Subject: A hand egg slicer for our kitchen range

Hello,

We sell kitchen tools to households, half of them by post. Customers want one egg slicer that cuts a peeled hard-boiled egg either into slices for bread or into six wedges for salad. Today they buy two tools, or one with a loose insert that gets lost. So nothing may come off in use. We expect to sell 100,000 a year.

It has to take ordinary eggs, 42 to 46 mm across and 55 to 62 mm long. Slices should be 4 to 6 mm thick. Many buyers have weak hands, so 20 N of push should be enough for either cut. When opened it must stay open, since both hands are busy with a slippery egg.

Shut, it should fit a shallow drawer: at most 150 mm long, 130 mm wide and 40 mm high. For postage we want no more than 160 g. People lean on things, so the closed top must take 100 N from a hand, and whatever guides it a 50 N shove from the side.

It goes through the dishwasher at 70 °C several times a week. It must still cut cleanly after 1,000 washes, and egg must rinse out without taking anything apart. All of it must meet the EU food-contact rules. The top is what people see and press, and it should still look good after years among other tools in a drawer.

We can pay about 3.50 euros each ex works, with tooling paid separately. Our maker is a general housewares manufacturer. It has machining, casting, sheet-metal, plastics, wire and finishing departments, an assembly hall, and the usual trade suppliers for strip, bar, fasteners, springs and seals.

Please send us a proposal.

Kind regards,
Purchasing, kitchen tools

**Design reasoning**

**What the egg and the hand ask for**

Thin taut wires cut a boiled egg cleanly. I assume 3.5 N of cutting force per wire, to be tested. Nine wires at 5 mm pitch then need 9 × 3.5 = 31.5 N, more than the 20 N allowed, so the tool needs leverage.

Load cases:
- 20 N at the front edge, which puts about 37 N on the egg
- 100 N on the closed top
- 50 N sideways, 25 N at each side of the hinge
- hot washing with the wires under tension all the time

**Two cuts, nothing loose**

| Option | Result at the brief's limits |
|---|---|
| Frame pressed straight down on guides | The hand bears all 31.5 N; misses 20 N |
| One frame with exchangeable wires | A loose part; ruled out |
| Two frames, hinged at opposite ends | 2 × 74 = 148 mm long, with two sets of hinge parts |
| **Two frames on one rear hinge** | 131 mm long, one hinge line |

The slicing frame lies on the wedge frame, which lies on the base. For slices only the top frame is lifted. For wedges both are lifted and only the lower one comes down.

The hinge is 67.5 mm behind the egg's centre and the front edge 56.2 mm ahead of it. The ratio is 123.7 / 67.5 = 1.83, so slicing takes 31.5 / 1.83 = 17 N. Eleven wires would need 38.5 / 1.83 = 21 N, so I stop at nine.

**How high to put the hinge**

The drawer allows an axis at about 36.5 mm, with a 3.5 mm boss above it. That would bring the wedge wires down through the egg much nearer the vertical. It would also need cranked arms on both frames, and would give a sideways shove 36.5 / 12.5 = 2.9 times the lever from the table.

I put the axis at 12.5 mm. The frames stay flat and lie right back on the table when open. The price is unequal wedges: 30 mm above the axis, the wires' crossing is still 67.5 − √(67.7² − 30²) = 7 mm behind centre.

**A cradle that lets twelve spans through**

Eight ribs leave nine gaps, 3 mm wide at the foot. Bevelled rib tops lead the wires in. Two diagonal slots, 5.2 mm wide, take the slanting wedge wires, and the third wedge wire shares the middle gap. The diagonal slots are wider because their wires move forward as they drop.

This forward movement also pushes the egg toward the front, so the ribs are higher there. The hollow's lowest point is at 13.2 mm. The closed slicing wires lie 1.5 mm below it and 0.8 mm above the collar that ties the ribs together. The wedge wires stop over 1 mm above their slot floors.

**Keeping the wires taut in a hot wash**

Nine spans at 20 N pull with 180 N. ABS would creep under that in hot water, so a flat steel ring carries the tension in each frame. The slicing ring is 10 × 1.2 mm. If all nine spans pulled on one diameter, its bending stress would be 0.318 × 180 × 39 / (1.2 × 10² / 6) = 112 MPa. The wedge ring has three spans and is 7 × 1 mm.

The rings lie under their frames, so the egg pushes them against the plastic, and heat-staked studs only hold them in place. Radial slots at the studs let the plastic grow.

Separate wires would need 18 fixed ends on the slicing ring alone. One 0.3 mm wire laced round eight pegs needs two, which serves the price. Each peg's rim is clinched on the wire, so each span is held at both ends. The wire is laced at 30 N, or 30 / 0.0707 = 424 MPa. I estimate that 16 to 25 N remains once the ring has given.

**Hinge**

On each side the base's lug stands inboard and the wedge frame's eye outboard, both in a notch of the slicing frame. A 3 mm pin grips the slicing frame outside the notch and reaches an ear inside it. Two 16.5 mm pins use about half the wire of one rod across the tool.

The lug's arm reaches 10 mm behind the plate. Unbraced, 25 N sideways would bend it to 25 × 10 / (5.5 × 3² / 6) = 30 MPa, so a flat gusset braces it.

**Materials and processes at 100,000 a year**

Die-cast aluminium would turn about 70 g of plastic into 180 g, over the mass limit by itself, and it darkens in dishwashers. Moulded ABS is lighter and needs no finishing. For the top, bare plastic scratches and plating can peel, so I use a thin steel cover.

| Piece | No. | Material | Process and what it asks |
|---|---|---|---|
| Base | 1 | ABS | Moulded; open underside, drafted gaps, side pins for the bores |
| Wedge frame | 1 | ABS | Moulded; cored from below, studs left long for staking |
| Slicing frame | 1 | ABS | Moulded; cored knuckles, stepped side pins |
| Cover | 1 | 304, 0.4 mm | Drawn, pierced, trimmed, brushed; 3.5 mm edge radius |
| Wire ring, wedge ring | 1 + 1 | 304 | Progressive die; coined countersinks |
| Wire peg | 12 | 304 | Cold-headed, annealed for setting |
| Slicing wire, wedge wire | 1 + 1 | Stainless spring steel 301/302 | Laced from the spool under a brake |
| Hinge pin | 2 | 304 | Cold-headed, knurl rolled |
| Rivets 2 × 1.3 and 2 × 1.5 (diameter × grip) | 2 + 2 | 304 | Bought |

**Assembly**

1. Rivet the pegs into the rings. Rivet on the wire's start, lace, rivet the end, clinch the pegs and trim.
2. Put each strung ring on its frame's studs from below and stake them hot.
3. Fit the cover and fold its front and rear hems under the frame's wall.
4. Stack base, wedge frame and slicing frame, and press in a pin from each side until its head seats.

**Check against the brief**

- Size: met, 131 × 113 × 35 mm against 150 × 130 × 40 mm.
- Mass: met by estimate, about 142 g against 160 g. I aimed at 124 g; the stiff rings and twelve pegs cost weight, and I keep them for the wires' sake.
- Slices: met at 5 mm for the eight inner ones; missed at the two ends, which are 7.5 mm thick on a 55 mm egg and 11 mm on a 62 mm one. No fixed wires cure this, since the eggs' lengths differ by 62 − 55 = 7 mm, or 3.5 mm at each end, and the slices may differ by only 2 mm. May the two ends count as caps, outside the 4 to 6 mm?
- Six wedges: not shown yet. The three crossed wires make six only if the egg stays standing, which is in doubt (see the 100 N below), and they aren't equal. I estimate pairs of 26, 14.5 and 9.5 % for an upright egg, and 20, 16.5 and 13.5 % for one leaned 30° toward the hinge.
- Egg sizes: to be tested. A lying 62 mm egg passes the 63.4 mm opening. A large one first rests on the side blocks. Standing, it goes blunt end down, and the largest must lean toward the hinge to clear the front rim.
- Push of 20 N: to be tested; 17 N worked out for slicing, and 3 × 3.5 × 67.5 / 121 = 6 N for wedges.
- Stays open: met; both frames lie back at about 182°.
- Nothing loose: met in that there is no insert; the pressed pins' grip after hot washes is to be tested.
- 100 N on the top: missed at the thin rib peaks, which stand up to 14 mm above the cover and meet a palm laid over the opening first; to be tested on the cover, above all at its notch corners. A palm leaning at a slant would bend peaks that give at 4 to 6 N. The corner posts hold no egg, so they end at 20 mm, below the cover's top at 35 − 14 = 21 mm. The ribs can't just be cut down to match. The wedge wires first touch an upright 60 × 44 mm egg about 67 mm up and 14.5 mm behind centre, and push it forward (67 − 12.5) / (67.5 − 14.5) = 1.03 mm for each 1 mm down. At 21 mm high that push passes (67 − 21) × 1.03 − 14.5 = 33 mm ahead of centre, where the hollow's edge would be only 15 mm ahead, and the egg would tip over. Even the present front has no margin: at its edge, 33.5 mm high and 20 mm ahead, the push passes (67 − 33.5) × 1.03 − 14.5 = 20 mm ahead, so whether it holds a standing egg has to be tested. The hinge, the front and the top have to be worked out together, so that the wedge wires come down more upright or the top stands above the peaks. The model below still has the tall peaks, and can't be released with them.
- 50 N sideways: to be tested at the hinge, missed at a raised frame's front edge. The lug's upright bears about 25 × 7 / (12.5 × 2.9² / 6) = 10 MPa from a shove at the hinge itself. At a raised frame's front edge the same shove also twists the hinge, with 50 × 123.7 / 49.4 = 125 N on each lug. That would bend a lug's arm to about 125 × 10 / (3 × 5.5² / 6) = 83 MPa unbraced. I estimate about 60 MPa with the gusset, still above the 40 MPa or so that ABS bears, so the arms have to be deepened or braced further before release.
- 1,000 washes at 70 °C: to be tested. The first mouldings need a look for cracks round the pressed pins.
- Rinsing: to be tested. Water reaches both sides of the rings, but the thin joint under the cover remains a crevice.
- Food contact: to be tested on food-grade ABS and the stainless parts.
- Lasting looks: to be tested; the brushed steel has no coating to peel.
- Price: not costed; that has to be done against the 3.50 euros before release. Mouldings without finishing, headed pegs, laced wires and bought rivets serve it.

Known weak spots: the base has no feet, which saves parts, so it can slide under a slanting push. This stays open: the base must get feet or some other grip on the table. The ribs are thin; I estimate that 4 to 6 N sideways on one peak would bend it for good, and about 18 N a corner post.

design.py (build123d, millimetres) builds the pieces and their assembly, and ends with product, the parts list, where each made piece names the folder of its shop programs. Its other words: bodies: what moves as one, the first standing still; joins: how the copies of a body hold; joints: a tree, each at 0 in the pose drawn; after: joints that move first; stops: copies that meet at the end of a range; order: each copy with the way it comes from, and how far; show: about six seconds of the product at work; set: formed after fitting; in_place: wound, tied or threaded where it sits; carries: the load of its use; yearly: how many are made in a year; spec: the ratings, loads, sizes and flows of such a product.

FILE: design.py
"""Two-frame egg slicer: nine parallel wires cut slices, three crossed wires cut six wedges."""
from math import asin, atan2, copysign, cos, degrees, radians, sin, tan

from build123d import *

# Outline and layers; the origin is the cradle's centre on the table
FRONT_R, SIDE_ANGLE, REAR_Y, CORNER_R = 56.5, 15, -74, 10
PLATE_REAR_Y, PLATE_CORNER_R, EDGE_R = -57.5, 1, 0.4   # base and wedge frame end clear of the knuckles
BASE_TOP, WEDGE_TOP, SKIRT_Z, TOP = 6, 14, 15.3, 21
DRAFT, RIB_DRAFT, SHUT_DRAFT = 1, 0.6, 3
WALL, ROOT_R, WEB, WEBS, WEB_RISE = 1.5, 0.6, 1.2, 12, 1   # walls, and the radial webs under each layer
ARM_WEB_L = 21                                         # webs that carry the hinge arms on into the plates
FINGER_R, FINGER_STEP, FINGER_BLEND = 20, 3, 4         # stepped finger recesses at the front

# Hinge: at each notch the base's lug stands inboard, the wedge frame's eye outboard
HINGE_Y, HINGE_Z = -67.5, 12.5
LUG_X, LUG_T, SIDE_PLAY = 24.7, 3, 0.15
LUG_FRONT_Y, LUG_R, LUG_LEAN = -62, 4, 2
GUSSET, GUSSET_T = 7.5, 2.5                            # braces each lug sideways, below the slicing frame's swing
EYE_X = LUG_X + LUG_T + SIDE_PLAY
NOTCH_X, NOTCH_W, NOTCH_Y, LINING = (LUG_X + EYE_X) / 2, 2 * LUG_T + 3 * SIDE_PLAY, -59.3, 2
NOTCH_END_Z = 17                                       # the notches' end walls stop above the lugs' sweep
KNUCKLE_Z, KNUCKLE_FRONT_Y, KNUCKLE_HEEL_R, KNUCKLE_R = 7, -60, 2, 6.5
RECESS_D, RECESS_X = 4.6, 36.3
PIN_D, PIN_L, PIN_TIP, HEAD_D, HEAD_H = 3, 16.5, 1, 4.3, 1   # the head stops the pin on the recess's floor
KNURL_D, KNURL_L, KNURL_PITCH = 3.3, 5, 0.8            # over the knurl's crests, which bite 0.1 a side into the seat
BORE_D, SEAT_D, BOSS_R, POCKET = 3.15, 3.1, 3.5, 4     # running bore, the pin's seats, their bosses and the coring

# Cradle
SPANS, PITCH, GAP = 9, 5, 3
SPAN_X = [(i - SPANS // 2) * PITCH for i in range(SPANS)]
STAR_ANGLE, STAR_SLOT = 30, 5.2                        # diagonal slots, from the hinge's direction
CRADLE_R, CRADLE_Z, CRADLE_TILT, CRADLE_EDGE_R = 29, 28.7, 13.5, 1.5
LEAD_H, LEAD_ANGLE = 1.5, 18                           # the ribs' bevelled tops lead the wires in
POST_Z, POST_TAPER, POST_R = 20, 3, 0.6                # the small posts between the last gaps and the diagonal slots
POST_GAP, POST_SLOT, POST_W, POST_L = 1.1, 1.6, 5.3, 8   # their feet: room to the two wires, and the sides along these
BOWL_Y, BOWL_Z, BOWL_R, BOWL_HALF = -1.3, 34.7, 21.5, 27
LEG, SHELL = 1.8, 2.2                                  # depth of the ribs in their rear legs and under the egg
FRONT_LEG, PEAK = 4, 4                                 # and in their tall front legs and peaks
COLLAR_R, COLLAR_Z = 22.5, 10.6                        # a collar ties the legs together below the slicing wires

# Opening and cover
OPENING_R, SHELF_Z, BEAD_R, BEAD_W, BEAD_Z, RIM_EDGE_R = 31.7, 20, 36.8, 1.5, 21.7, 0.6
COVER_INSET, COVER_EDGE_R, COVER_GAP, SKIRT_GAP = 0.3, 3.5, 0.2, 0.25
COVER_T, SKIRT_PLAY = 0.4, 0.1
HEM_X = NOTCH_X - NOTCH_W / 2 - LINING - COVER_GAP     # front and rear hems fold round the frame's wall
HEM_R, HEM_L, HEM_ANGLE = 0.4, 1.4, 96

# Wires and their rings, which lie open under the frames
WIRE_D, CROSS_LIFT = 0.3, 0.32
SLICE_BRAKE, WEDGE_BRAKE = 30, 27                      # newtons while lacing; then the rings give, and the spans keep 16 to 25
SLICE_RING_Z, SLICE_RING_W, SLICE_RING_T = 11.7, 10, 1.2   # underside, along which the spans run, width and thickness
WEDGE_RING_Z, WEDGE_RING_W, WEDGE_RING_T = 7.8, 7, 1
LACE_R, TURN_R = 39, PITCH / 2                         # the pegs' circle, and the wire's radius round them
PEG_D, PEG_H, FLANGE_D, FLANGE_T = 2 * TURN_R - WIRE_D, 0.95, 5.6, 0.5   # their shoulder, height under the ring and flange
CLINCH_W, BITE = 1, 0.03                               # each flange's rim is clinched down on the wire
SINK_Z = 0.5                                           # their tails are upset in 90 degree countersinks that begin at this height
RIVET_D, RIVET_HOLE, RIVET_HEAD_D, RIVET_HEAD_H = 2, 2.1, 3.5, 1.2   # DIN 660 rivets clamp the wires' ends
TAIL_R, TAIL_WRAP, TAIL_L = (RIVET_D + WIRE_D) / 2, 185, 1.5   # each end hooks round its rivet, and is trimmed at the head's edge
SLICE_STUDS, WEDGE_STUDS = (30, 150, 210, 330), (22.5, 112.5, 157.5, 202.5, 247.5, 337.5)   # degrees
STUD_D, STAKE_D, STAKE_H = 2.5, 5, 1                   # heat-staked studs hold the rings
SLOT_W, SLOT_L = 2.6, 3.1                              # radial slots let the plastic grow when hot
RINSE_GAP = 1                                          # water passes on both sides of each ring
WELL_R, HOOP_W, PADS, PAD_W = 45.5, 2, 8, 8            # the wedge frame's well for the upper ring, and the pads of its open floor
WELL_Z, LIP_Z = WEDGE_RING_Z + WEDGE_RING_T + WALL, SLICE_RING_Z + 0.5

CLEAR = 40                                             # a height above everything
UP, DOWN = (Align.CENTER, Align.CENTER, Align.MIN), (Align.CENTER, Align.CENTER, Align.MAX)


def polar(r, angle, z=0):
    return Vector(r * cos(radians(angle)), r * sin(radians(angle)), z)


def outline(inset, rear_y=REAR_Y, corner_r=CORNER_R, finger=0):
    """Round in front, tapering to a straight hinge end."""
    r, y = FRONT_R - inset, rear_y + inset
    side = polar(r, -SIDE_ANGLE)
    x = side.X - (side.Y - y) * tan(radians(SIDE_ANGLE))
    with BuildSketch() as plan:
        with BuildLine():
            ThreePointArc((side.X, side.Y), (0, r), (-side.X, side.Y))
            FilletPolyline((-side.X, side.Y), (-x, y), (x, y), (side.X, side.Y), radius=corner_r - inset)
        make_face()
        if finger:
            with Locations((0, FRONT_R + FINGER_R - finger)):
                Circle(FINGER_R + inset, mode=Mode.SUBTRACT)
            fillet(plan.vertices().filter_by(lambda v: v.Y > 0), FINGER_BLEND)
    return plan.sketch


def plate(z0, z1, inset, finger, edge_r):
    """The form of the two lower layers, or of the room inside them."""
    with BuildPart() as part:
        with BuildSketch(Plane.XY.offset(z0)):
            add(outline(inset, PLATE_REAR_Y, PLATE_CORNER_R + inset, finger))
        extrude(amount=z1 - z0, taper=DRAFT)
        fillet(part.edges().group_by(Axis.Z)[-1], edge_r)
    return part.part


def cap(inset, side_gap=0):
    """The cover's form, with its rounded edge, so far inside its outer face, and further in at the sides."""
    with BuildPart() as part:
        with BuildSketch(Plane.XY.offset(SKIRT_Z)):
            add(outline(COVER_INSET + inset + side_gap))
        extrude(amount=TOP - SKIRT_Z - inset, taper=DRAFT)
        fillet(part.edges().group_by(Axis.Z)[-1], COVER_EDGE_R - inset - side_gap)
    return part.part


def bar(length, width, z0, z1, taper):
    """A drafted bar along x, of this width at z0."""
    with BuildPart() as part:
        with BuildSketch(Plane.XY.offset(z0)):
            Rectangle(length, width)
        extrude(amount=z1 - z0, taper=taper)
    return part.part


def turned(*points):
    """A section of (radius, height) points, revolved about the cradle's axis."""
    with BuildPart() as part:
        with BuildSketch(Plane.XZ):
            Polygon(*points, align=None)
        revolve(axis=Axis.Z)
    return part.part


def hinge_bore(d, x0, x1):
    """A bore on the hinge axis, on both sides."""
    with BuildPart() as part:
        with BuildSketch(Plane.YZ.offset(x0)):
            with Locations((HINGE_Y, HINGE_Z)):
                Circle(d / 2)
        extrude(amount=x1 - x0)
        mirror(about=Plane.YZ)
    return part.part


def hinge_lugs(x, z0, z1):
    """Two upright lugs with drafted cheeks, on arms that run into their plate."""
    rear = REAR_Y + COVER_INSET
    with BuildPart() as part:
        with BuildSketch(Plane.YZ):
            with BuildLine():
                FilletPolyline((PLATE_REAR_Y + 1, z0), (rear - (TOP - z0) * tan(radians(LUG_LEAN)), z0), (rear, TOP), (LUG_FRONT_Y, TOP),
                               (LUG_FRONT_Y + 0.3, z1 - 0.5), (PLATE_REAR_Y + 1, z1 - 0.5), radius=[0, 0, LUG_R, LUG_R, 1, 0], close=True)
            make_face()
        extrude(amount=LUG_T, both=True)
        add(bar(4 * FRONT_R, LUG_T, z0, TOP + 1, RIB_DRAFT).rotate(Axis.Z, 90), mode=Mode.INTERSECT)
        fillet(part.edges().filter_by(lambda edge: abs(edge.center().X) > 1 and edge.center().Z > z0 + 1 and edge.center().Y < PLATE_REAR_Y), EDGE_R)
    return [Pos(side * x, 0) * part.part for side in (-1, 1)]


def webs(r0, z0, z1, *arms):
    """Radial webs, and straight ones toward the hinge at these distances from the middle"""
    with BuildPart() as part:
        with PolarLocations(r0 + FRONT_R / 2, WEBS):
            add(bar(FRONT_R, WEB, z0, z1, -RIB_DRAFT))
        for x in arms:
            with Locations((-x, PLATE_REAR_Y), (x, PLATE_REAR_Y)):
                add(bar(2 * ARM_WEB_L, WEB, z0, z1, -RIB_DRAFT), rotation=(0, 0, 90))
    return part.part


def cradle(wall=0, floor=0, drop=0):
    """A cone with a top that rises toward the front, dished for the egg; with thicknesses, the room inside it."""
    with BuildPart() as part:
        foot = CRADLE_R - wall + BASE_TOP * tan(radians(SHUT_DRAFT))
        Cone(foot, foot - CLEAR * tan(radians(SHUT_DRAFT)), CLEAR, align=UP)
        split(bisect_by=Plane.XY.offset(CRADLE_Z - drop).rotated((CRADLE_TILT, 0, 0)), keep=Keep.BOTTOM)
        if wall:
            with Locations((0, LEG - FRONT_LEG)):
                Cone(foot, foot - CLEAR * tan(radians(SHUT_DRAFT)), CLEAR, align=UP, mode=Mode.INTERSECT)
        else:
            fillet(part.faces().sort_by(Axis.Z)[-1].edges(), CRADLE_EDGE_R)
        with BuildSketch(Plane.XZ.offset(-BOWL_Y).shift_origin((0, BOWL_Y, BOWL_Z))):
            Ellipse(BOWL_HALF + floor, BOWL_R + floor)
            split(bisect_by=Plane.XZ, keep=Keep.BOTTOM)
        revolve(axis=Axis((0, BOWL_Y, BOWL_Z), (1, 0, 0)), mode=Mode.SUBTRACT)
    return part.part


def corner_posts():
    """Four blunt three-sided posts, which taper from broad feet."""
    x = SPAN_X[-1] + POST_GAP
    corner = Vector(x, x * tan(radians(STAR_ANGLE)) + POST_SLOT / cos(radians(STAR_ANGLE)))
    with BuildPart() as part:
        with BuildSketch(Plane.XY.offset(BASE_TOP)):
            Polygon(corner, corner + polar(POST_W, STAR_ANGLE), corner + (0, POST_L), align=None)
        extrude(amount=POST_Z - BASE_TOP, taper=POST_TAPER)
        fillet(part.edges().filter_by(lambda edge: edge.center().Z > BASE_TOP + 1), POST_R)
        mirror(about=Plane.YZ)
        mirror(about=Plane.XZ)
    return part.part


def base_outside():
    """Plate, lugs, and the cradle with a gap for every span."""
    lead_in = Location((0, 0, CRADLE_Z), (CRADLE_TILT, 0, 90)) * bar(3 * CRADLE_R, GAP, -LEAD_H, LEAD_H, -LEAD_ANGLE)
    gap = bar(3 * CRADLE_R, GAP, BASE_TOP, CLEAR, -RIB_DRAFT).rotate(Axis.Z, 90) + lead_in
    with BuildPart() as gaps:
        with Locations(*[(x, 0) for x in SPAN_X if x]):
            add(gap)
        add(turned((COLLAR_R, 0), (FRONT_R, 0), (FRONT_R, COLLAR_Z), (COLLAR_R + 0.2, COLLAR_Z)), mode=Mode.SUBTRACT)
        add(gap)  # the middle one also takes a wedge span, and goes through the collar
    with BuildPart() as ribs:
        add(cradle())
        add(gaps.part, mode=Mode.SUBTRACT)
        for angle in (-STAR_ANGLE, STAR_ANGLE):
            add(bar(3 * CRADLE_R, STAR_SLOT, BASE_TOP, CLEAR, -RIB_DRAFT), rotation=(0, 0, angle), mode=Mode.SUBTRACT)
        with Locations(*[(side * (SPAN_X[-1] + PITCH / 2), end * SPAN_X[-1], COLLAR_Z) for side in (-1, 1) for end in (-1, 1)]):
            Box(PITCH, 2 * PITCH + 2, CLEAR, align=UP, mode=Mode.SUBTRACT)
    with BuildPart() as part:
        add(plate(0, BASE_TOP, 0, 2 * FINGER_STEP, EDGE_R))
        add([ribs.part, corner_posts()])
        add(hinge_lugs(LUG_X, 0, BASE_TOP))
        with BuildSketch():
            x, y, reach = LUG_X - LUG_T / 2 + 1, PLATE_REAR_Y + 1, GUSSET + 2
            Polygon((x, y), (x - reach, y), (x, y - reach), align=None)
            mirror(about=Plane.YZ)
        extrude(amount=GUSSET_T, dir=(0, 0, 1), taper=DRAFT)
    return part.part


def base_hollow():
    """The room under the plate and the cradle; crossed bars carry the ribs' cut ends."""
    skin = BASE_TOP - WALL
    with BuildPart() as part:
        add(plate(0, skin, WALL, 2 * FINGER_STEP, ROOT_R))
        Cone(CRADLE_R, CRADLE_R + 0.1, skin, align=UP, mode=Mode.SUBTRACT)
        add(webs(CRADLE_R - 1, WEB_RISE, BASE_TOP, LUG_X, LUG_X - GUSSET), mode=Mode.SUBTRACT)
        Cone(CRADLE_R - WALL + 0.1, CRADLE_R - WALL, skin, align=UP)
        add(cradle(LEG, SHELL, PEAK))
        for angle in (-STAR_ANGLE, STAR_ANGLE):
            add(bar(2 * CRADLE_R - 2, STAR_SLOT + 2 * WALL, skin, CLEAR, -SHUT_DRAFT), rotation=(0, 0, angle), mode=Mode.SUBTRACT)
            add(bar(2 * CRADLE_R - 2, WEB, 0, BASE_TOP, -DRAFT), rotation=(0, 0, angle), mode=Mode.SUBTRACT)
    return part.part


def make_base():
    with BuildPart() as part:
        add(base_outside())
        add(base_hollow(), mode=Mode.SUBTRACT)
        add(hinge_bore(BORE_D, LUG_X - LUG_T, LUG_X + LUG_T), mode=Mode.SUBTRACT)
    return part.part


def studs(z, root, angles, staked):
    """They pass through a ring whose underside is at z, and stand proud of it until they are staked"""
    tip = z if staked else z - STAKE_H * (STAKE_D / STUD_D) ** 2
    with BuildPart() as part:
        with Locations(*[polar(LACE_R, angle, root) for angle in angles]):
            Cone(STUD_D / 2 - (root - tip) * tan(radians(RIB_DRAFT)), STUD_D / 2, root - tip, align=DOWN)
        if staked:
            with Locations(*[polar(LACE_R, angle, z) for angle in angles]):
                Cylinder(STAKE_D / 2, STAKE_H, align=DOWN)
            fillet(part.edges().group_by(Axis.Z)[0], STAKE_H / 2)
    return part.part


def make_wedge_frame(staked=True):
    """The middle layer: a shell with two hinge eyes, and a well whose open floor bears the ring."""
    seat = WEDGE_RING_Z + WEDGE_RING_T
    with BuildPart() as hollow:
        add(plate(BASE_TOP, WEDGE_TOP - WALL, WALL, FINGER_STEP, ROOT_R))
        add(webs(WELL_R, WEDGE_RING_Z, WEDGE_TOP, EYE_X), mode=Mode.SUBTRACT)
        add(turned((0, seat), (WELL_R + WALL, seat), (WELL_R + WALL + 0.1, WEDGE_TOP), (0, WEDGE_TOP)), mode=Mode.SUBTRACT)
    with BuildPart() as part:
        add(plate(BASE_TOP, WEDGE_TOP, 0, FINGER_STEP, EDGE_R))
        add(hinge_lugs(EYE_X, BASE_TOP, WEDGE_TOP))
        add(hollow.part, mode=Mode.SUBTRACT)
        add(turned((0, BASE_TOP), (OPENING_R, BASE_TOP), (OPENING_R, WELL_Z), (WELL_R, WELL_Z), (WELL_R + 0.1, WEDGE_TOP), (0, WEDGE_TOP)), mode=Mode.SUBTRACT)
        with BuildSketch(Plane.XY.offset(seat)) as windows:  # the ring is rinsed through them
            Circle(LACE_R + WEDGE_RING_W / 2 + RINSE_GAP)
            Circle(OPENING_R + HOOP_W, mode=Mode.SUBTRACT)
            with PolarLocations(LACE_R, PADS, WEDGE_STUDS[0]):
                Rectangle(LACE_R, PAD_W, mode=Mode.SUBTRACT)
            fillet(windows.vertices(), HOOP_W)
        extrude(amount=WALL, mode=Mode.SUBTRACT)
        add(studs(WEDGE_RING_Z, seat, WEDGE_STUDS, staked))
        add(hinge_bore(BORE_D, EYE_X - LUG_T, EYE_X + LUG_T), mode=Mode.SUBTRACT)
    return part.part


def notches(margin, taper=0):
    """Both hinge notches, grown by a margin; a taper opens them both ways from the skirt's edge."""
    with BuildPart() as part:
        with BuildSketch(Plane.XY.offset(SKIRT_Z)):
            with Locations((-NOTCH_X, NOTCH_Y + margin), (NOTCH_X, NOTCH_Y + margin)):
                Rectangle(NOTCH_W + 2 * margin, 20, align=(Align.CENTER, Align.MAX))
        extrude(amount=10, both=True, taper=-taper)
    return part.part


def knuckle_pockets(way, length):
    """The knuckles are cored above (1) and below (-1) the pins; the longer, upper pockets drain into the frame's open underside"""
    x = NOTCH_X + NOTCH_W / 2 + LINING + POCKET / 2
    with BuildPart() as part:
        with BuildSketch(Plane.XY.offset(HINGE_Z + way * BOSS_R)):
            with Locations((0, HINGE_Y - 0.3 + (length - POCKET) / 2)), GridLocations(2 * x, 0, 2, 1):
                RectangleRounded(POCKET, length, 1.2)
        extrude(amount=way * 10, taper=-DRAFT)
    return part.part


def pin_seats(end):
    """Each pin lies in a knuckle and in an ear beyond the notch; its head is sunk in a recess that runs out to this end."""
    return hinge_bore(SEAT_D, RECESS_X - PIN_L, RECESS_X) + hinge_bore(RECESS_D, RECESS_X, end)

def make_slicing_frame(staked=True):
    """The top layer: it carries the cover, and shows round the opening, in the notches and under the skirt."""
    seat, skin, ring_top = COVER_T + SKIRT_PLAY, TOP - COVER_T - WALL, SLICE_RING_Z + SLICE_RING_T
    cheek_x, lining_x = NOTCH_X + NOTCH_W / 2, NOTCH_X - (NOTCH_W + LINING) / 2
    with BuildPart() as below:  # the band under the cover's skirt, and the knuckles
        with BuildSketch(Plane.YZ):
            with BuildLine():
                FilletPolyline((REAR_Y, SKIRT_Z), (REAR_Y + 0.6, KNUCKLE_Z), (KNUCKLE_FRONT_Y - 0.5, KNUCKLE_Z), (KNUCKLE_FRONT_Y, WEDGE_TOP), (FRONT_R, WEDGE_TOP),
                               (FRONT_R, SKIRT_Z), radius=[0, KNUCKLE_HEEL_R, KNUCKLE_R, 0, 0, 0], close=True)
            make_face()
        extrude(amount=FRONT_R, both=True)
        with BuildSketch(Plane.XY.offset(SKIRT_Z)):
            add(outline(COVER_INSET))
            with Locations((0, NOTCH_Y)):
                Rectangle(2 * cheek_x - 1, 20, align=(Align.CENTER, Align.MAX), mode=Mode.SUBTRACT)
        extrude(amount=-10, taper=DRAFT, mode=Mode.INTERSECT)
        with Locations((0, FRONT_R)):  # room for the cover's front hem
            Box(2 * (HEM_X + 2 * COVER_GAP), FRONT_R, CLEAR, mode=Mode.SUBTRACT)
        with Locations((0, 0, ring_top)):  # the webs reach down to the ring
            Cylinder(LACE_R + SLICE_RING_W / 2, SKIRT_Z - ring_top, align=UP)
        with BuildSketch(Plane.YZ):  # ears for the pins' tips, under the notches' inner walls
            with Locations((HINGE_Y, HINGE_Z)):
                SlotCenterPoint((0, BOSS_R / 2), (0, 0), 2 * BOSS_R)
        extrude(amount=NOTCH_X, both=True)
        with Locations((0, REAR_Y)):
            Box(2 * (lining_x - LINING), 2 * (NOTCH_Y - REAR_Y), CLEAR, mode=Mode.SUBTRACT)
    with BuildPart() as hollow:
        with BuildSketch(Plane.XY.offset(KNUCKLE_Z - 1)):
            add(outline(COVER_INSET + seat + WALL - 0.2))
        extrude(amount=skin - KNUCKLE_Z + 1, taper=DRAFT)
        fillet(hollow.edges().group_by(Axis.Z)[-1], COVER_EDGE_R - seat - WALL)
        add(webs(OPENING_R, LIP_Z, TOP, lining_x, lining_x / 2), mode=Mode.SUBTRACT)  # they bear the ring, and rest on the wedge frame
        for side in (-1, 1):  # the notches' walls, and the pins' bosses
            with Locations((side * NOTCH_X, NOTCH_Y + LINING / 2 - 0.3)):
                add(bar(NOTCH_W + LINING, LINING, NOTCH_END_Z, TOP, -RIB_DRAFT), mode=Mode.SUBTRACT)
            with Locations((side * lining_x, REAR_Y), (side * (cheek_x + LINING / 2), REAR_Y)):
                add(bar(2 * (NOTCH_Y + LINING - REAR_Y), LINING - 0.3, KNUCKLE_Z - 2, TOP, -RIB_DRAFT), rotation=(0, 0, 90), mode=Mode.SUBTRACT)
            with Locations((side * (cheek_x + 10), HINGE_Y + BOSS_R - 10)):
                add(bar(19, 20, KNUCKLE_Z - 2, TOP, -RIB_DRAFT), mode=Mode.SUBTRACT)
    with BuildPart() as linings:
        add(cap(0))
        add(notches(LINING), mode=Mode.INTERSECT)
    with BuildPart() as part:
        add([cap(COVER_T, SKIRT_PLAY), linings.part, below.part])
        add(hollow.part, mode=Mode.SUBTRACT)
        add(notches(0, RIB_DRAFT), mode=Mode.SUBTRACT)
        Cylinder(OPENING_R + WALL / 2, CLEAR, align=UP, mode=Mode.SUBTRACT)
        with Locations((0, 0, skin)):
            Cylinder(BEAD_R - 1, CLEAR, align=UP, mode=Mode.SUBTRACT)
        with BuildSketch(Plane.XZ):  # the rim round the opening, with its bead
            with BuildLine():
                wall_r = LACE_R - SLICE_RING_W / 2 - RINSE_GAP
                FilletPolyline((OPENING_R, LIP_Z), (wall_r, LIP_Z), (wall_r + 0.3, skin), (BEAD_R + 0.1, skin), (BEAD_R, BEAD_Z), (BEAD_R - BEAD_W, BEAD_Z),
                               (BEAD_R - BEAD_W - 0.1, TOP - 0.2), (OPENING_R + 0.2, SHELF_Z), radius=[0, 0, ROOT_R, 0, RIM_EDGE_R, RIM_EDGE_R, 0, RIM_EDGE_R], close=True)
            make_face()
        revolve(axis=Axis.Z)
        add(studs(SLICE_RING_Z, skin, SLICE_STUDS, staked))
        with Locations(*rivets(SLICE_TURNS, ring_top)):  # room for the rivets' heads
            Cylinder(RIVET_HEAD_D, RIVET_HEAD_H + 0.5, align=UP, mode=Mode.SUBTRACT)
        add([knuckle_pockets(1, 2 * POCKET), knuckle_pockets(-1, POCKET), pin_seats(FRONT_R)], mode=Mode.SUBTRACT)
    return part.part

def hem(reach, folded):
    """Section of a hem that leaves the skirt's edge this far from the centre"""
    start, r = (reach - COVER_INSET - COVER_T / 2 - SKIRT_GAP * tan(radians(DRAFT)), SKIRT_Z + SKIRT_GAP), HEM_R + COVER_T / 2
    with BuildSketch() as section:
        with BuildLine():
            if folded:
                PolarLine(JernArc(start, (0, -1), r, -HEM_ANGLE) @ 1, HEM_L, -90 - HEM_ANGLE)
            else:
                PolarLine(start, r * radians(HEM_ANGLE) + HEM_L, -90)
        trace(line_width=COVER_T)
    return section.sketch


def make_cover(folded=True):
    """Its hems hang straight until it is on the frame."""
    with BuildPart() as hems:
        with BuildSketch(Plane.XZ):
            add(hem(FRONT_R, folded))
        revolve(axis=Axis.Z, revolution_arc=180)
        with BuildSketch(Plane.XZ.rotated((0, 0, -90))):
            add(hem(-REAR_Y, folded))
        extrude(amount=NOTCH_X, both=True)
        Box(2 * HEM_X, -4 * REAR_Y, CLEAR, align=UP, mode=Mode.INTERSECT)
    with BuildPart() as part:
        add(cap(0))
        add(cap(COVER_T), mode=Mode.SUBTRACT)
        split(bisect_by=Plane.XY.offset(SKIRT_Z + SKIRT_GAP))
        add(hems.part)
        add(notches(LINING + COVER_GAP), mode=Mode.SUBTRACT)
        Cylinder(BEAD_R + COVER_GAP, CLEAR, align=UP, mode=Mode.SUBTRACT)
    return part.part


def beside(angle, offset):
    """The place on the rings' circle that lies this far to the left of a span which leaves the centre at this angle."""
    return polar(LACE_R, angle + degrees(asin(offset / LACE_R)))


# The wires' turns in the order of lacing: centre and radius, anticlockwise if positive. The first and last are rivets, the others pegs
SLICE_TURNS = [(beside(-90, SPAN_X[0] - TAIL_R), TAIL_R),
               *[(beside(-90, x + TURN_R), TURN_R) if i % 2 else (beside(90, -x - TURN_R), -TURN_R) for i, x in enumerate(SPAN_X[:-1])],
               (beside(90, -SPAN_X[-1] - TAIL_R), -TAIL_R)]
WEDGE_TURNS = [(beside(180 + STAR_ANGLE, TAIL_R), -TAIL_R), (beside(STAR_ANGLE, TURN_R), TURN_R), (beside(90, -TURN_R), TURN_R),
               (beside(-90, TURN_R), TURN_R), (beside(-STAR_ANGLE, -TURN_R), TURN_R), (beside(180 - STAR_ANGLE, -TAIL_R), -TAIL_R)]


def pegs(turns, z=0):
    return [centre + (0, 0, z) for centre, _ in turns[1:-1]]


def rivets(turns, z=0):
    return [centre + (0, 0, z) for centre, _ in (turns[0], turns[-1])]


def sink_d(z):
    """The diameter of a peg's countersink at this height in the ring"""
    return RIVET_HOLE + 2 * (z - SINK_Z)


def ring(width, t, turns, slots):
    """A flat ring with countersunk holes for the pegs, plain ones for the rivets and slots for the studs"""
    with BuildPart() as part:
        with BuildSketch():
            Circle(LACE_R + width / 2)
            Circle(LACE_R - width / 2, mode=Mode.SUBTRACT)
            with Locations(*[Location(polar(LACE_R, angle), angle) for angle in slots]):
                SlotOverall(SLOT_L, SLOT_W, mode=Mode.SUBTRACT)
            with Locations(*rivets(turns)):
                Circle(RIVET_HOLE / 2, mode=Mode.SUBTRACT)
        extrude(amount=t)
        with Locations(*pegs(turns, t)):
            CounterSinkHole(RIVET_HOLE / 2, sink_d(t) / 2, counter_sink_angle=90)
    return part.part


def make_wire_ring():
    return ring(SLICE_RING_W, SLICE_RING_T, SLICE_TURNS, SLICE_STUDS)


def make_wedge_ring():
    return ring(WEDGE_RING_W, WEDGE_RING_T, WEDGE_TURNS, WEDGE_STUDS)


def peg_head(gap):
    """Radius and height, from the flange's middle to the shoulder, which bears at z = 0; the gap is the room for the wire."""
    r = FLANGE_D / 2
    return [(0, -PEG_H), (r - CLINCH_W, -PEG_H), (r, -gap - FLANGE_T), (r, -gap), (PEG_D / 2, -gap), (PEG_D / 2, 0)]


def make_wire_peg():
    """A shoulder rivet as set: its tail ends flush with the thinner ring, and its rim is clinched on the wire"""
    r, top = RIVET_HOLE / 2, WEDGE_RING_T
    return turned(*peg_head(WIRE_D - BITE), (r, 0), (r, SINK_Z), (sink_d(top) / 2, top), (0, top))


def lacing(turns, lifts):
    """The wire runs along the ring's underside, from turn to turn. Where runs cross, lifts raises (1) or lowers (-1) the one before that turn."""
    headings = [degrees(atan2((b - a).Y, (b - a).X) - asin((rb - ra) / (b - a).length)) for (a, ra), (b, rb) in zip(turns, turns[1:])]
    headings = [headings[0] - copysign(TAIL_WRAP, turns[0][1]), *headings, headings[-1] + copysign(TAIL_WRAP, turns[-1][1])]
    with BuildLine() as path:
        for i, (centre, r) in enumerate(turns):
            start = centre + polar(r, headings[i] - 90, -WIRE_D / 2)
            if i in lifts:
                FilletPolyline(end, end * 0.9 + start * 0.1, (0, 0, lifts[i] * CROSS_LIFT - WIRE_D / 2), end * 0.1 + start * 0.9, start, radius=LACE_R)
            else:
                Line(end if i else start - polar(TAIL_L, headings[0]), start)
            end = JernArc(start, polar(1, headings[i]), abs(r), (headings[i + 1] - headings[i]) % copysign(360, r)) @ 1
        Line(end, end + polar(TAIL_L, headings[-1]))
    return path.wire()


def slicing_path():
    return lacing(SLICE_TURNS, {})


def wedge_path():
    return lacing(WEDGE_TURNS, {1: 1, 5: -1})


def strung(path):
    with BuildPart() as part:
        with BuildSketch(Plane(path @ 0, z_dir=path % 0)):
            Circle(WIRE_D / 2)
        sweep(path=path)
    return part.part


def make_slicing_wire():
    return strung(slicing_path())


def make_wedge_wire():
    return strung(wedge_path())


def make_rivet(t):
    """As set, through a ring of this thickness and the wire below it; z = 0 is the ring's top."""
    r, head, grip = RIVET_D / 2, RIVET_HEAD_D / 2, t + WIRE_D
    with BuildPart() as part:
        with BuildSketch(Plane.XZ):
            with BuildLine():
                Polyline((head, 0), (r, 0), (r, -grip), (head, -grip))
                TangentArc((0, RIVET_HEAD_H), (head, 0), tangent=(1, 0))
                TangentArc((0, -grip - RIVET_HEAD_H), (head, -grip), tangent=(1, 0))
                Line((0, RIVET_HEAD_H), (0, -grip - RIVET_HEAD_H))
            make_face()
        revolve(axis=Axis.Z)
    return part.part


def pin_profile():
    """Radius and height, from the tip up; the head bears at z = 0."""
    r, knurl = PIN_D / 2, KNURL_D / 2
    return [(0, -PIN_L), (r - PIN_TIP / 2, -PIN_L), (r, PIN_TIP - PIN_L), (r, -KNURL_L - 0.3), (knurl, -KNURL_L), (knurl, 0),
            (HEAD_D / 2, 0), (HEAD_D / 2, HEAD_H - 0.3), (HEAD_D / 2 - 0.3, HEAD_H), (0, HEAD_H)]


def make_pin():
    """Headed and pointed; the knurl under the head bites in the knuckle, and is drawn plain"""
    return turned(*pin_profile())


if __name__ == "__main__":
    pin, peg, wedge_rivet, slicing_rivet = make_pin(), make_wire_peg(), make_rivet(WEDGE_RING_T), make_rivet(SLICE_RING_T)
    assembly = Compound(children=[
        Location() * make_base(),  # Base-1
        Location() * make_wedge_frame(),  # Wedge frame-1
        Location() * make_slicing_frame(),  # Slicing frame-1
        Location() * make_cover(),  # Cover-1
        Location((0, 0, WEDGE_RING_Z)) * make_wedge_ring(),  # Wedge ring-1
        Location((0, 0, SLICE_RING_Z)) * make_wire_ring(),  # Wire ring-1
        Location((0, 0, WEDGE_RING_Z)) * make_wedge_wire(),  # Wedge wire-1
        Location((0, 0, SLICE_RING_Z)) * make_slicing_wire(),  # Slicing wire-1
        *[Location(at) * peg for at in pegs(WEDGE_TURNS, WEDGE_RING_Z) + pegs(SLICE_TURNS, SLICE_RING_Z)],  # Wire peg
        *[Location(at) * wedge_rivet for at in rivets(WEDGE_TURNS, WEDGE_RING_Z + WEDGE_RING_T)],  # Wedge rivet
        *[Location(at) * slicing_rivet for at in rivets(SLICE_TURNS, SLICE_RING_Z + SLICE_RING_T)],  # Slicing rivet
        *[Location((side * RECESS_X, HINGE_Y, HINGE_Z), (0, side * 90, 0)) * pin for side in (-1, 1)],  # Hinge pin
    ])

HINGE = {"type": "hinge", "on": "base", "at": [0, HINGE_Y, HINGE_Z], "axis": [1, 0, 0], "holds_by": "hand"}
OPEN = 181.8  # the slicing frame lies back on the table, on its bead
PEGS = [f"Wire peg-{i + 1}" for i in range(len(pegs(WEDGE_TURNS) + pegs(SLICE_TURNS)))]
WEDGE_PEGS, SLICE_PEGS = PEGS[:len(pegs(WEDGE_TURNS))], PEGS[len(pegs(WEDGE_TURNS)):]

product = {
    "name": "Two-frame egg slicer",
    "yearly": 100000,
    "pieces": {
        "Base": {"folder": "base", "material": "ABS", "finish": "black plastic"},
        "Wedge frame": {"folder": "wedge_frame", "material": "ABS", "finish": "black plastic", "set": True},
        "Slicing frame": {"folder": "slicing_frame", "material": "ABS", "finish": "black plastic", "set": True},
        "Cover": {"folder": "cover", "material": "stainless steel 304", "finish": "brushed stainless steel", "set": True},
        "Wire ring": {"folder": "wire_ring", "material": "stainless steel 304", "finish": "stainless steel"},
        "Wedge ring": {"folder": "wedge_ring", "material": "stainless steel 304", "finish": "stainless steel"},
        "Wire peg": {"folder": "wire_peg", "material": "stainless steel 304", "finish": "stainless steel", "set": True},
        "Wedge wire": {"folder": "wedge_wire", "material": "stainless spring steel 301", "finish": "stainless steel"},
        "Slicing wire": {"folder": "slicing_wire", "material": "stainless spring steel 301", "finish": "stainless steel"},
        "Wedge rivet": {"bought": "RIVET 2x1.3", "material": "stainless steel 304", "finish": "stainless steel"},
        "Slicing rivet": {"bought": "RIVET 2x1.5", "material": "stainless steel 304", "finish": "stainless steel"},
        "Hinge pin": {"folder": "hinge_pin", "material": "stainless steel 304", "finish": "stainless steel"},
    },
    "bodies": {
        "base": ["Base-1"],
        "wedger": ["Wedge frame-1", "Wedge ring-1", "Wedge wire-1", "Wedge rivet-1", "Wedge rivet-2", *WEDGE_PEGS],
        "slicer": ["Slicing frame-1", "Cover-1", "Wire ring-1", "Slicing wire-1", "Slicing rivet-1", "Slicing rivet-2", "Hinge pin-1", "Hinge pin-2", *SLICE_PEGS],
    },
    "joins": [
        # The wires are laced round the pegs, whose rims are then clinched on them; the rivets clamp the ends
        *[["Wedge wire-1", peg, "tie"] for peg in WEDGE_PEGS], *[["Slicing wire-1", peg, "tie"] for peg in SLICE_PEGS],
        *[[peg, "Wedge ring-1", "stake"] for peg in WEDGE_PEGS], *[[peg, "Wire ring-1", "stake"] for peg in SLICE_PEGS],  # riveted in
        ["Wedge frame-1", "Wedge ring-1", "stake"], ["Slicing frame-1", "Wire ring-1", "stake"],  # the studs are staked hot
        ["Cover-1", "Slicing frame-1", "stake"],  # the hems are folded under the frame, not peened
        ["Hinge pin-1", "Slicing frame-1", "press"], ["Hinge pin-2", "Slicing frame-1", "press"],
    ],
    "joints": [
        {"name": "slice", "moves": "slicer", "range": [0, OPEN], **HINGE},
        {"name": "wedge", "moves": "wedger", "range": [0, OPEN], "after": {"slice": OPEN}, **HINGE},
    ],
    "stops": [
        {"joint": "slice", "at": 0, "between": ["Slicing frame-1", "Wedge frame-1"]},
        {"joint": "wedge", "at": 0, "between": ["Wedge frame-1", "Base-1"]},
        {"joint": "wedge", "at": OPEN, "between": ["Wedge frame-1", "Slicing frame-1"]},
    ],
    "order": [
        {"group": "wedge ring", "steps": [{"put": ["Wedge ring-1"]}, {"put": [*WEDGE_PEGS, "Wedge rivet-1", "Wedge rivet-2"], "from": [0, 0, -1], "travel": 8},
                                          {"put": ["Wedge wire-1"], "in_place": "wound"}]},
        {"group": "slicing ring", "steps": [{"put": ["Wire ring-1"]}, {"put": [*SLICE_PEGS, "Slicing rivet-1", "Slicing rivet-2"], "from": [0, 0, -1], "travel": 8},
                                            {"put": ["Slicing wire-1"], "in_place": "wound"}]},
        {"group": "wedger", "steps": [{"put": ["@wedge ring"]}, {"put": ["Wedge frame-1"], "from": [0, 0, 1], "travel": 15}]},
        {"group": "slicer", "steps": [{"put": ["@slicing ring"]}, {"put": ["Slicing frame-1"], "from": [0, 0, 1], "travel": 15},
                                      {"put": ["Cover-1"], "from": [0, 0, 1], "travel": 15}]},
        {"put": ["Base-1"]},
        {"put": ["@wedger"], "from": [0, 0, 1], "travel": 40},
        {"put": ["@slicer"], "from": [0, 0, 1], "travel": 40},
        {"put": ["Hinge pin-1"], "from": [-1, 0, 0], "travel": 25},
        {"put": ["Hinge pin-2"], "from": [1, 0, 0], "travel": 25},
    ],
    "carries": [{"on": ["Cover-1"], "newtons": 100}],  # a hand leaning on the closed frame
    "spec": {"size": [113, 131, 35], "grams": 124,
             "loads": [{"on": "Base-1", "newtons": 37, "way": [0, 0, -1], "at": [PITCH / 2, PITCH, BOWL_Z - BOWL_R]},  # the egg on the ribs
                       {"on": "Base-1", "newtons": 25, "way": [-1, 0, 0], "at": [LUG_X, HINGE_Y, HINGE_Z]},  # one lug's half of a sideways shove
                       {"joint": "slice", "newtons": 20}, {"joint": "wedge", "newtons": 20}]},  # the hand, at the front edge
    "show": [
        {"move": {"slice": 110}, "seconds": 1}, {"move": {"slice": 0}, "seconds": 1.2},
        {"move": {"slice": OPEN}, "seconds": 1.2}, {"move": {"wedge": 110}, "seconds": 0.9},
        {"move": {"wedge": 0}, "seconds": 1.1}, {"move": {"slice": 0}, "seconds": 1.1},
    ],
}
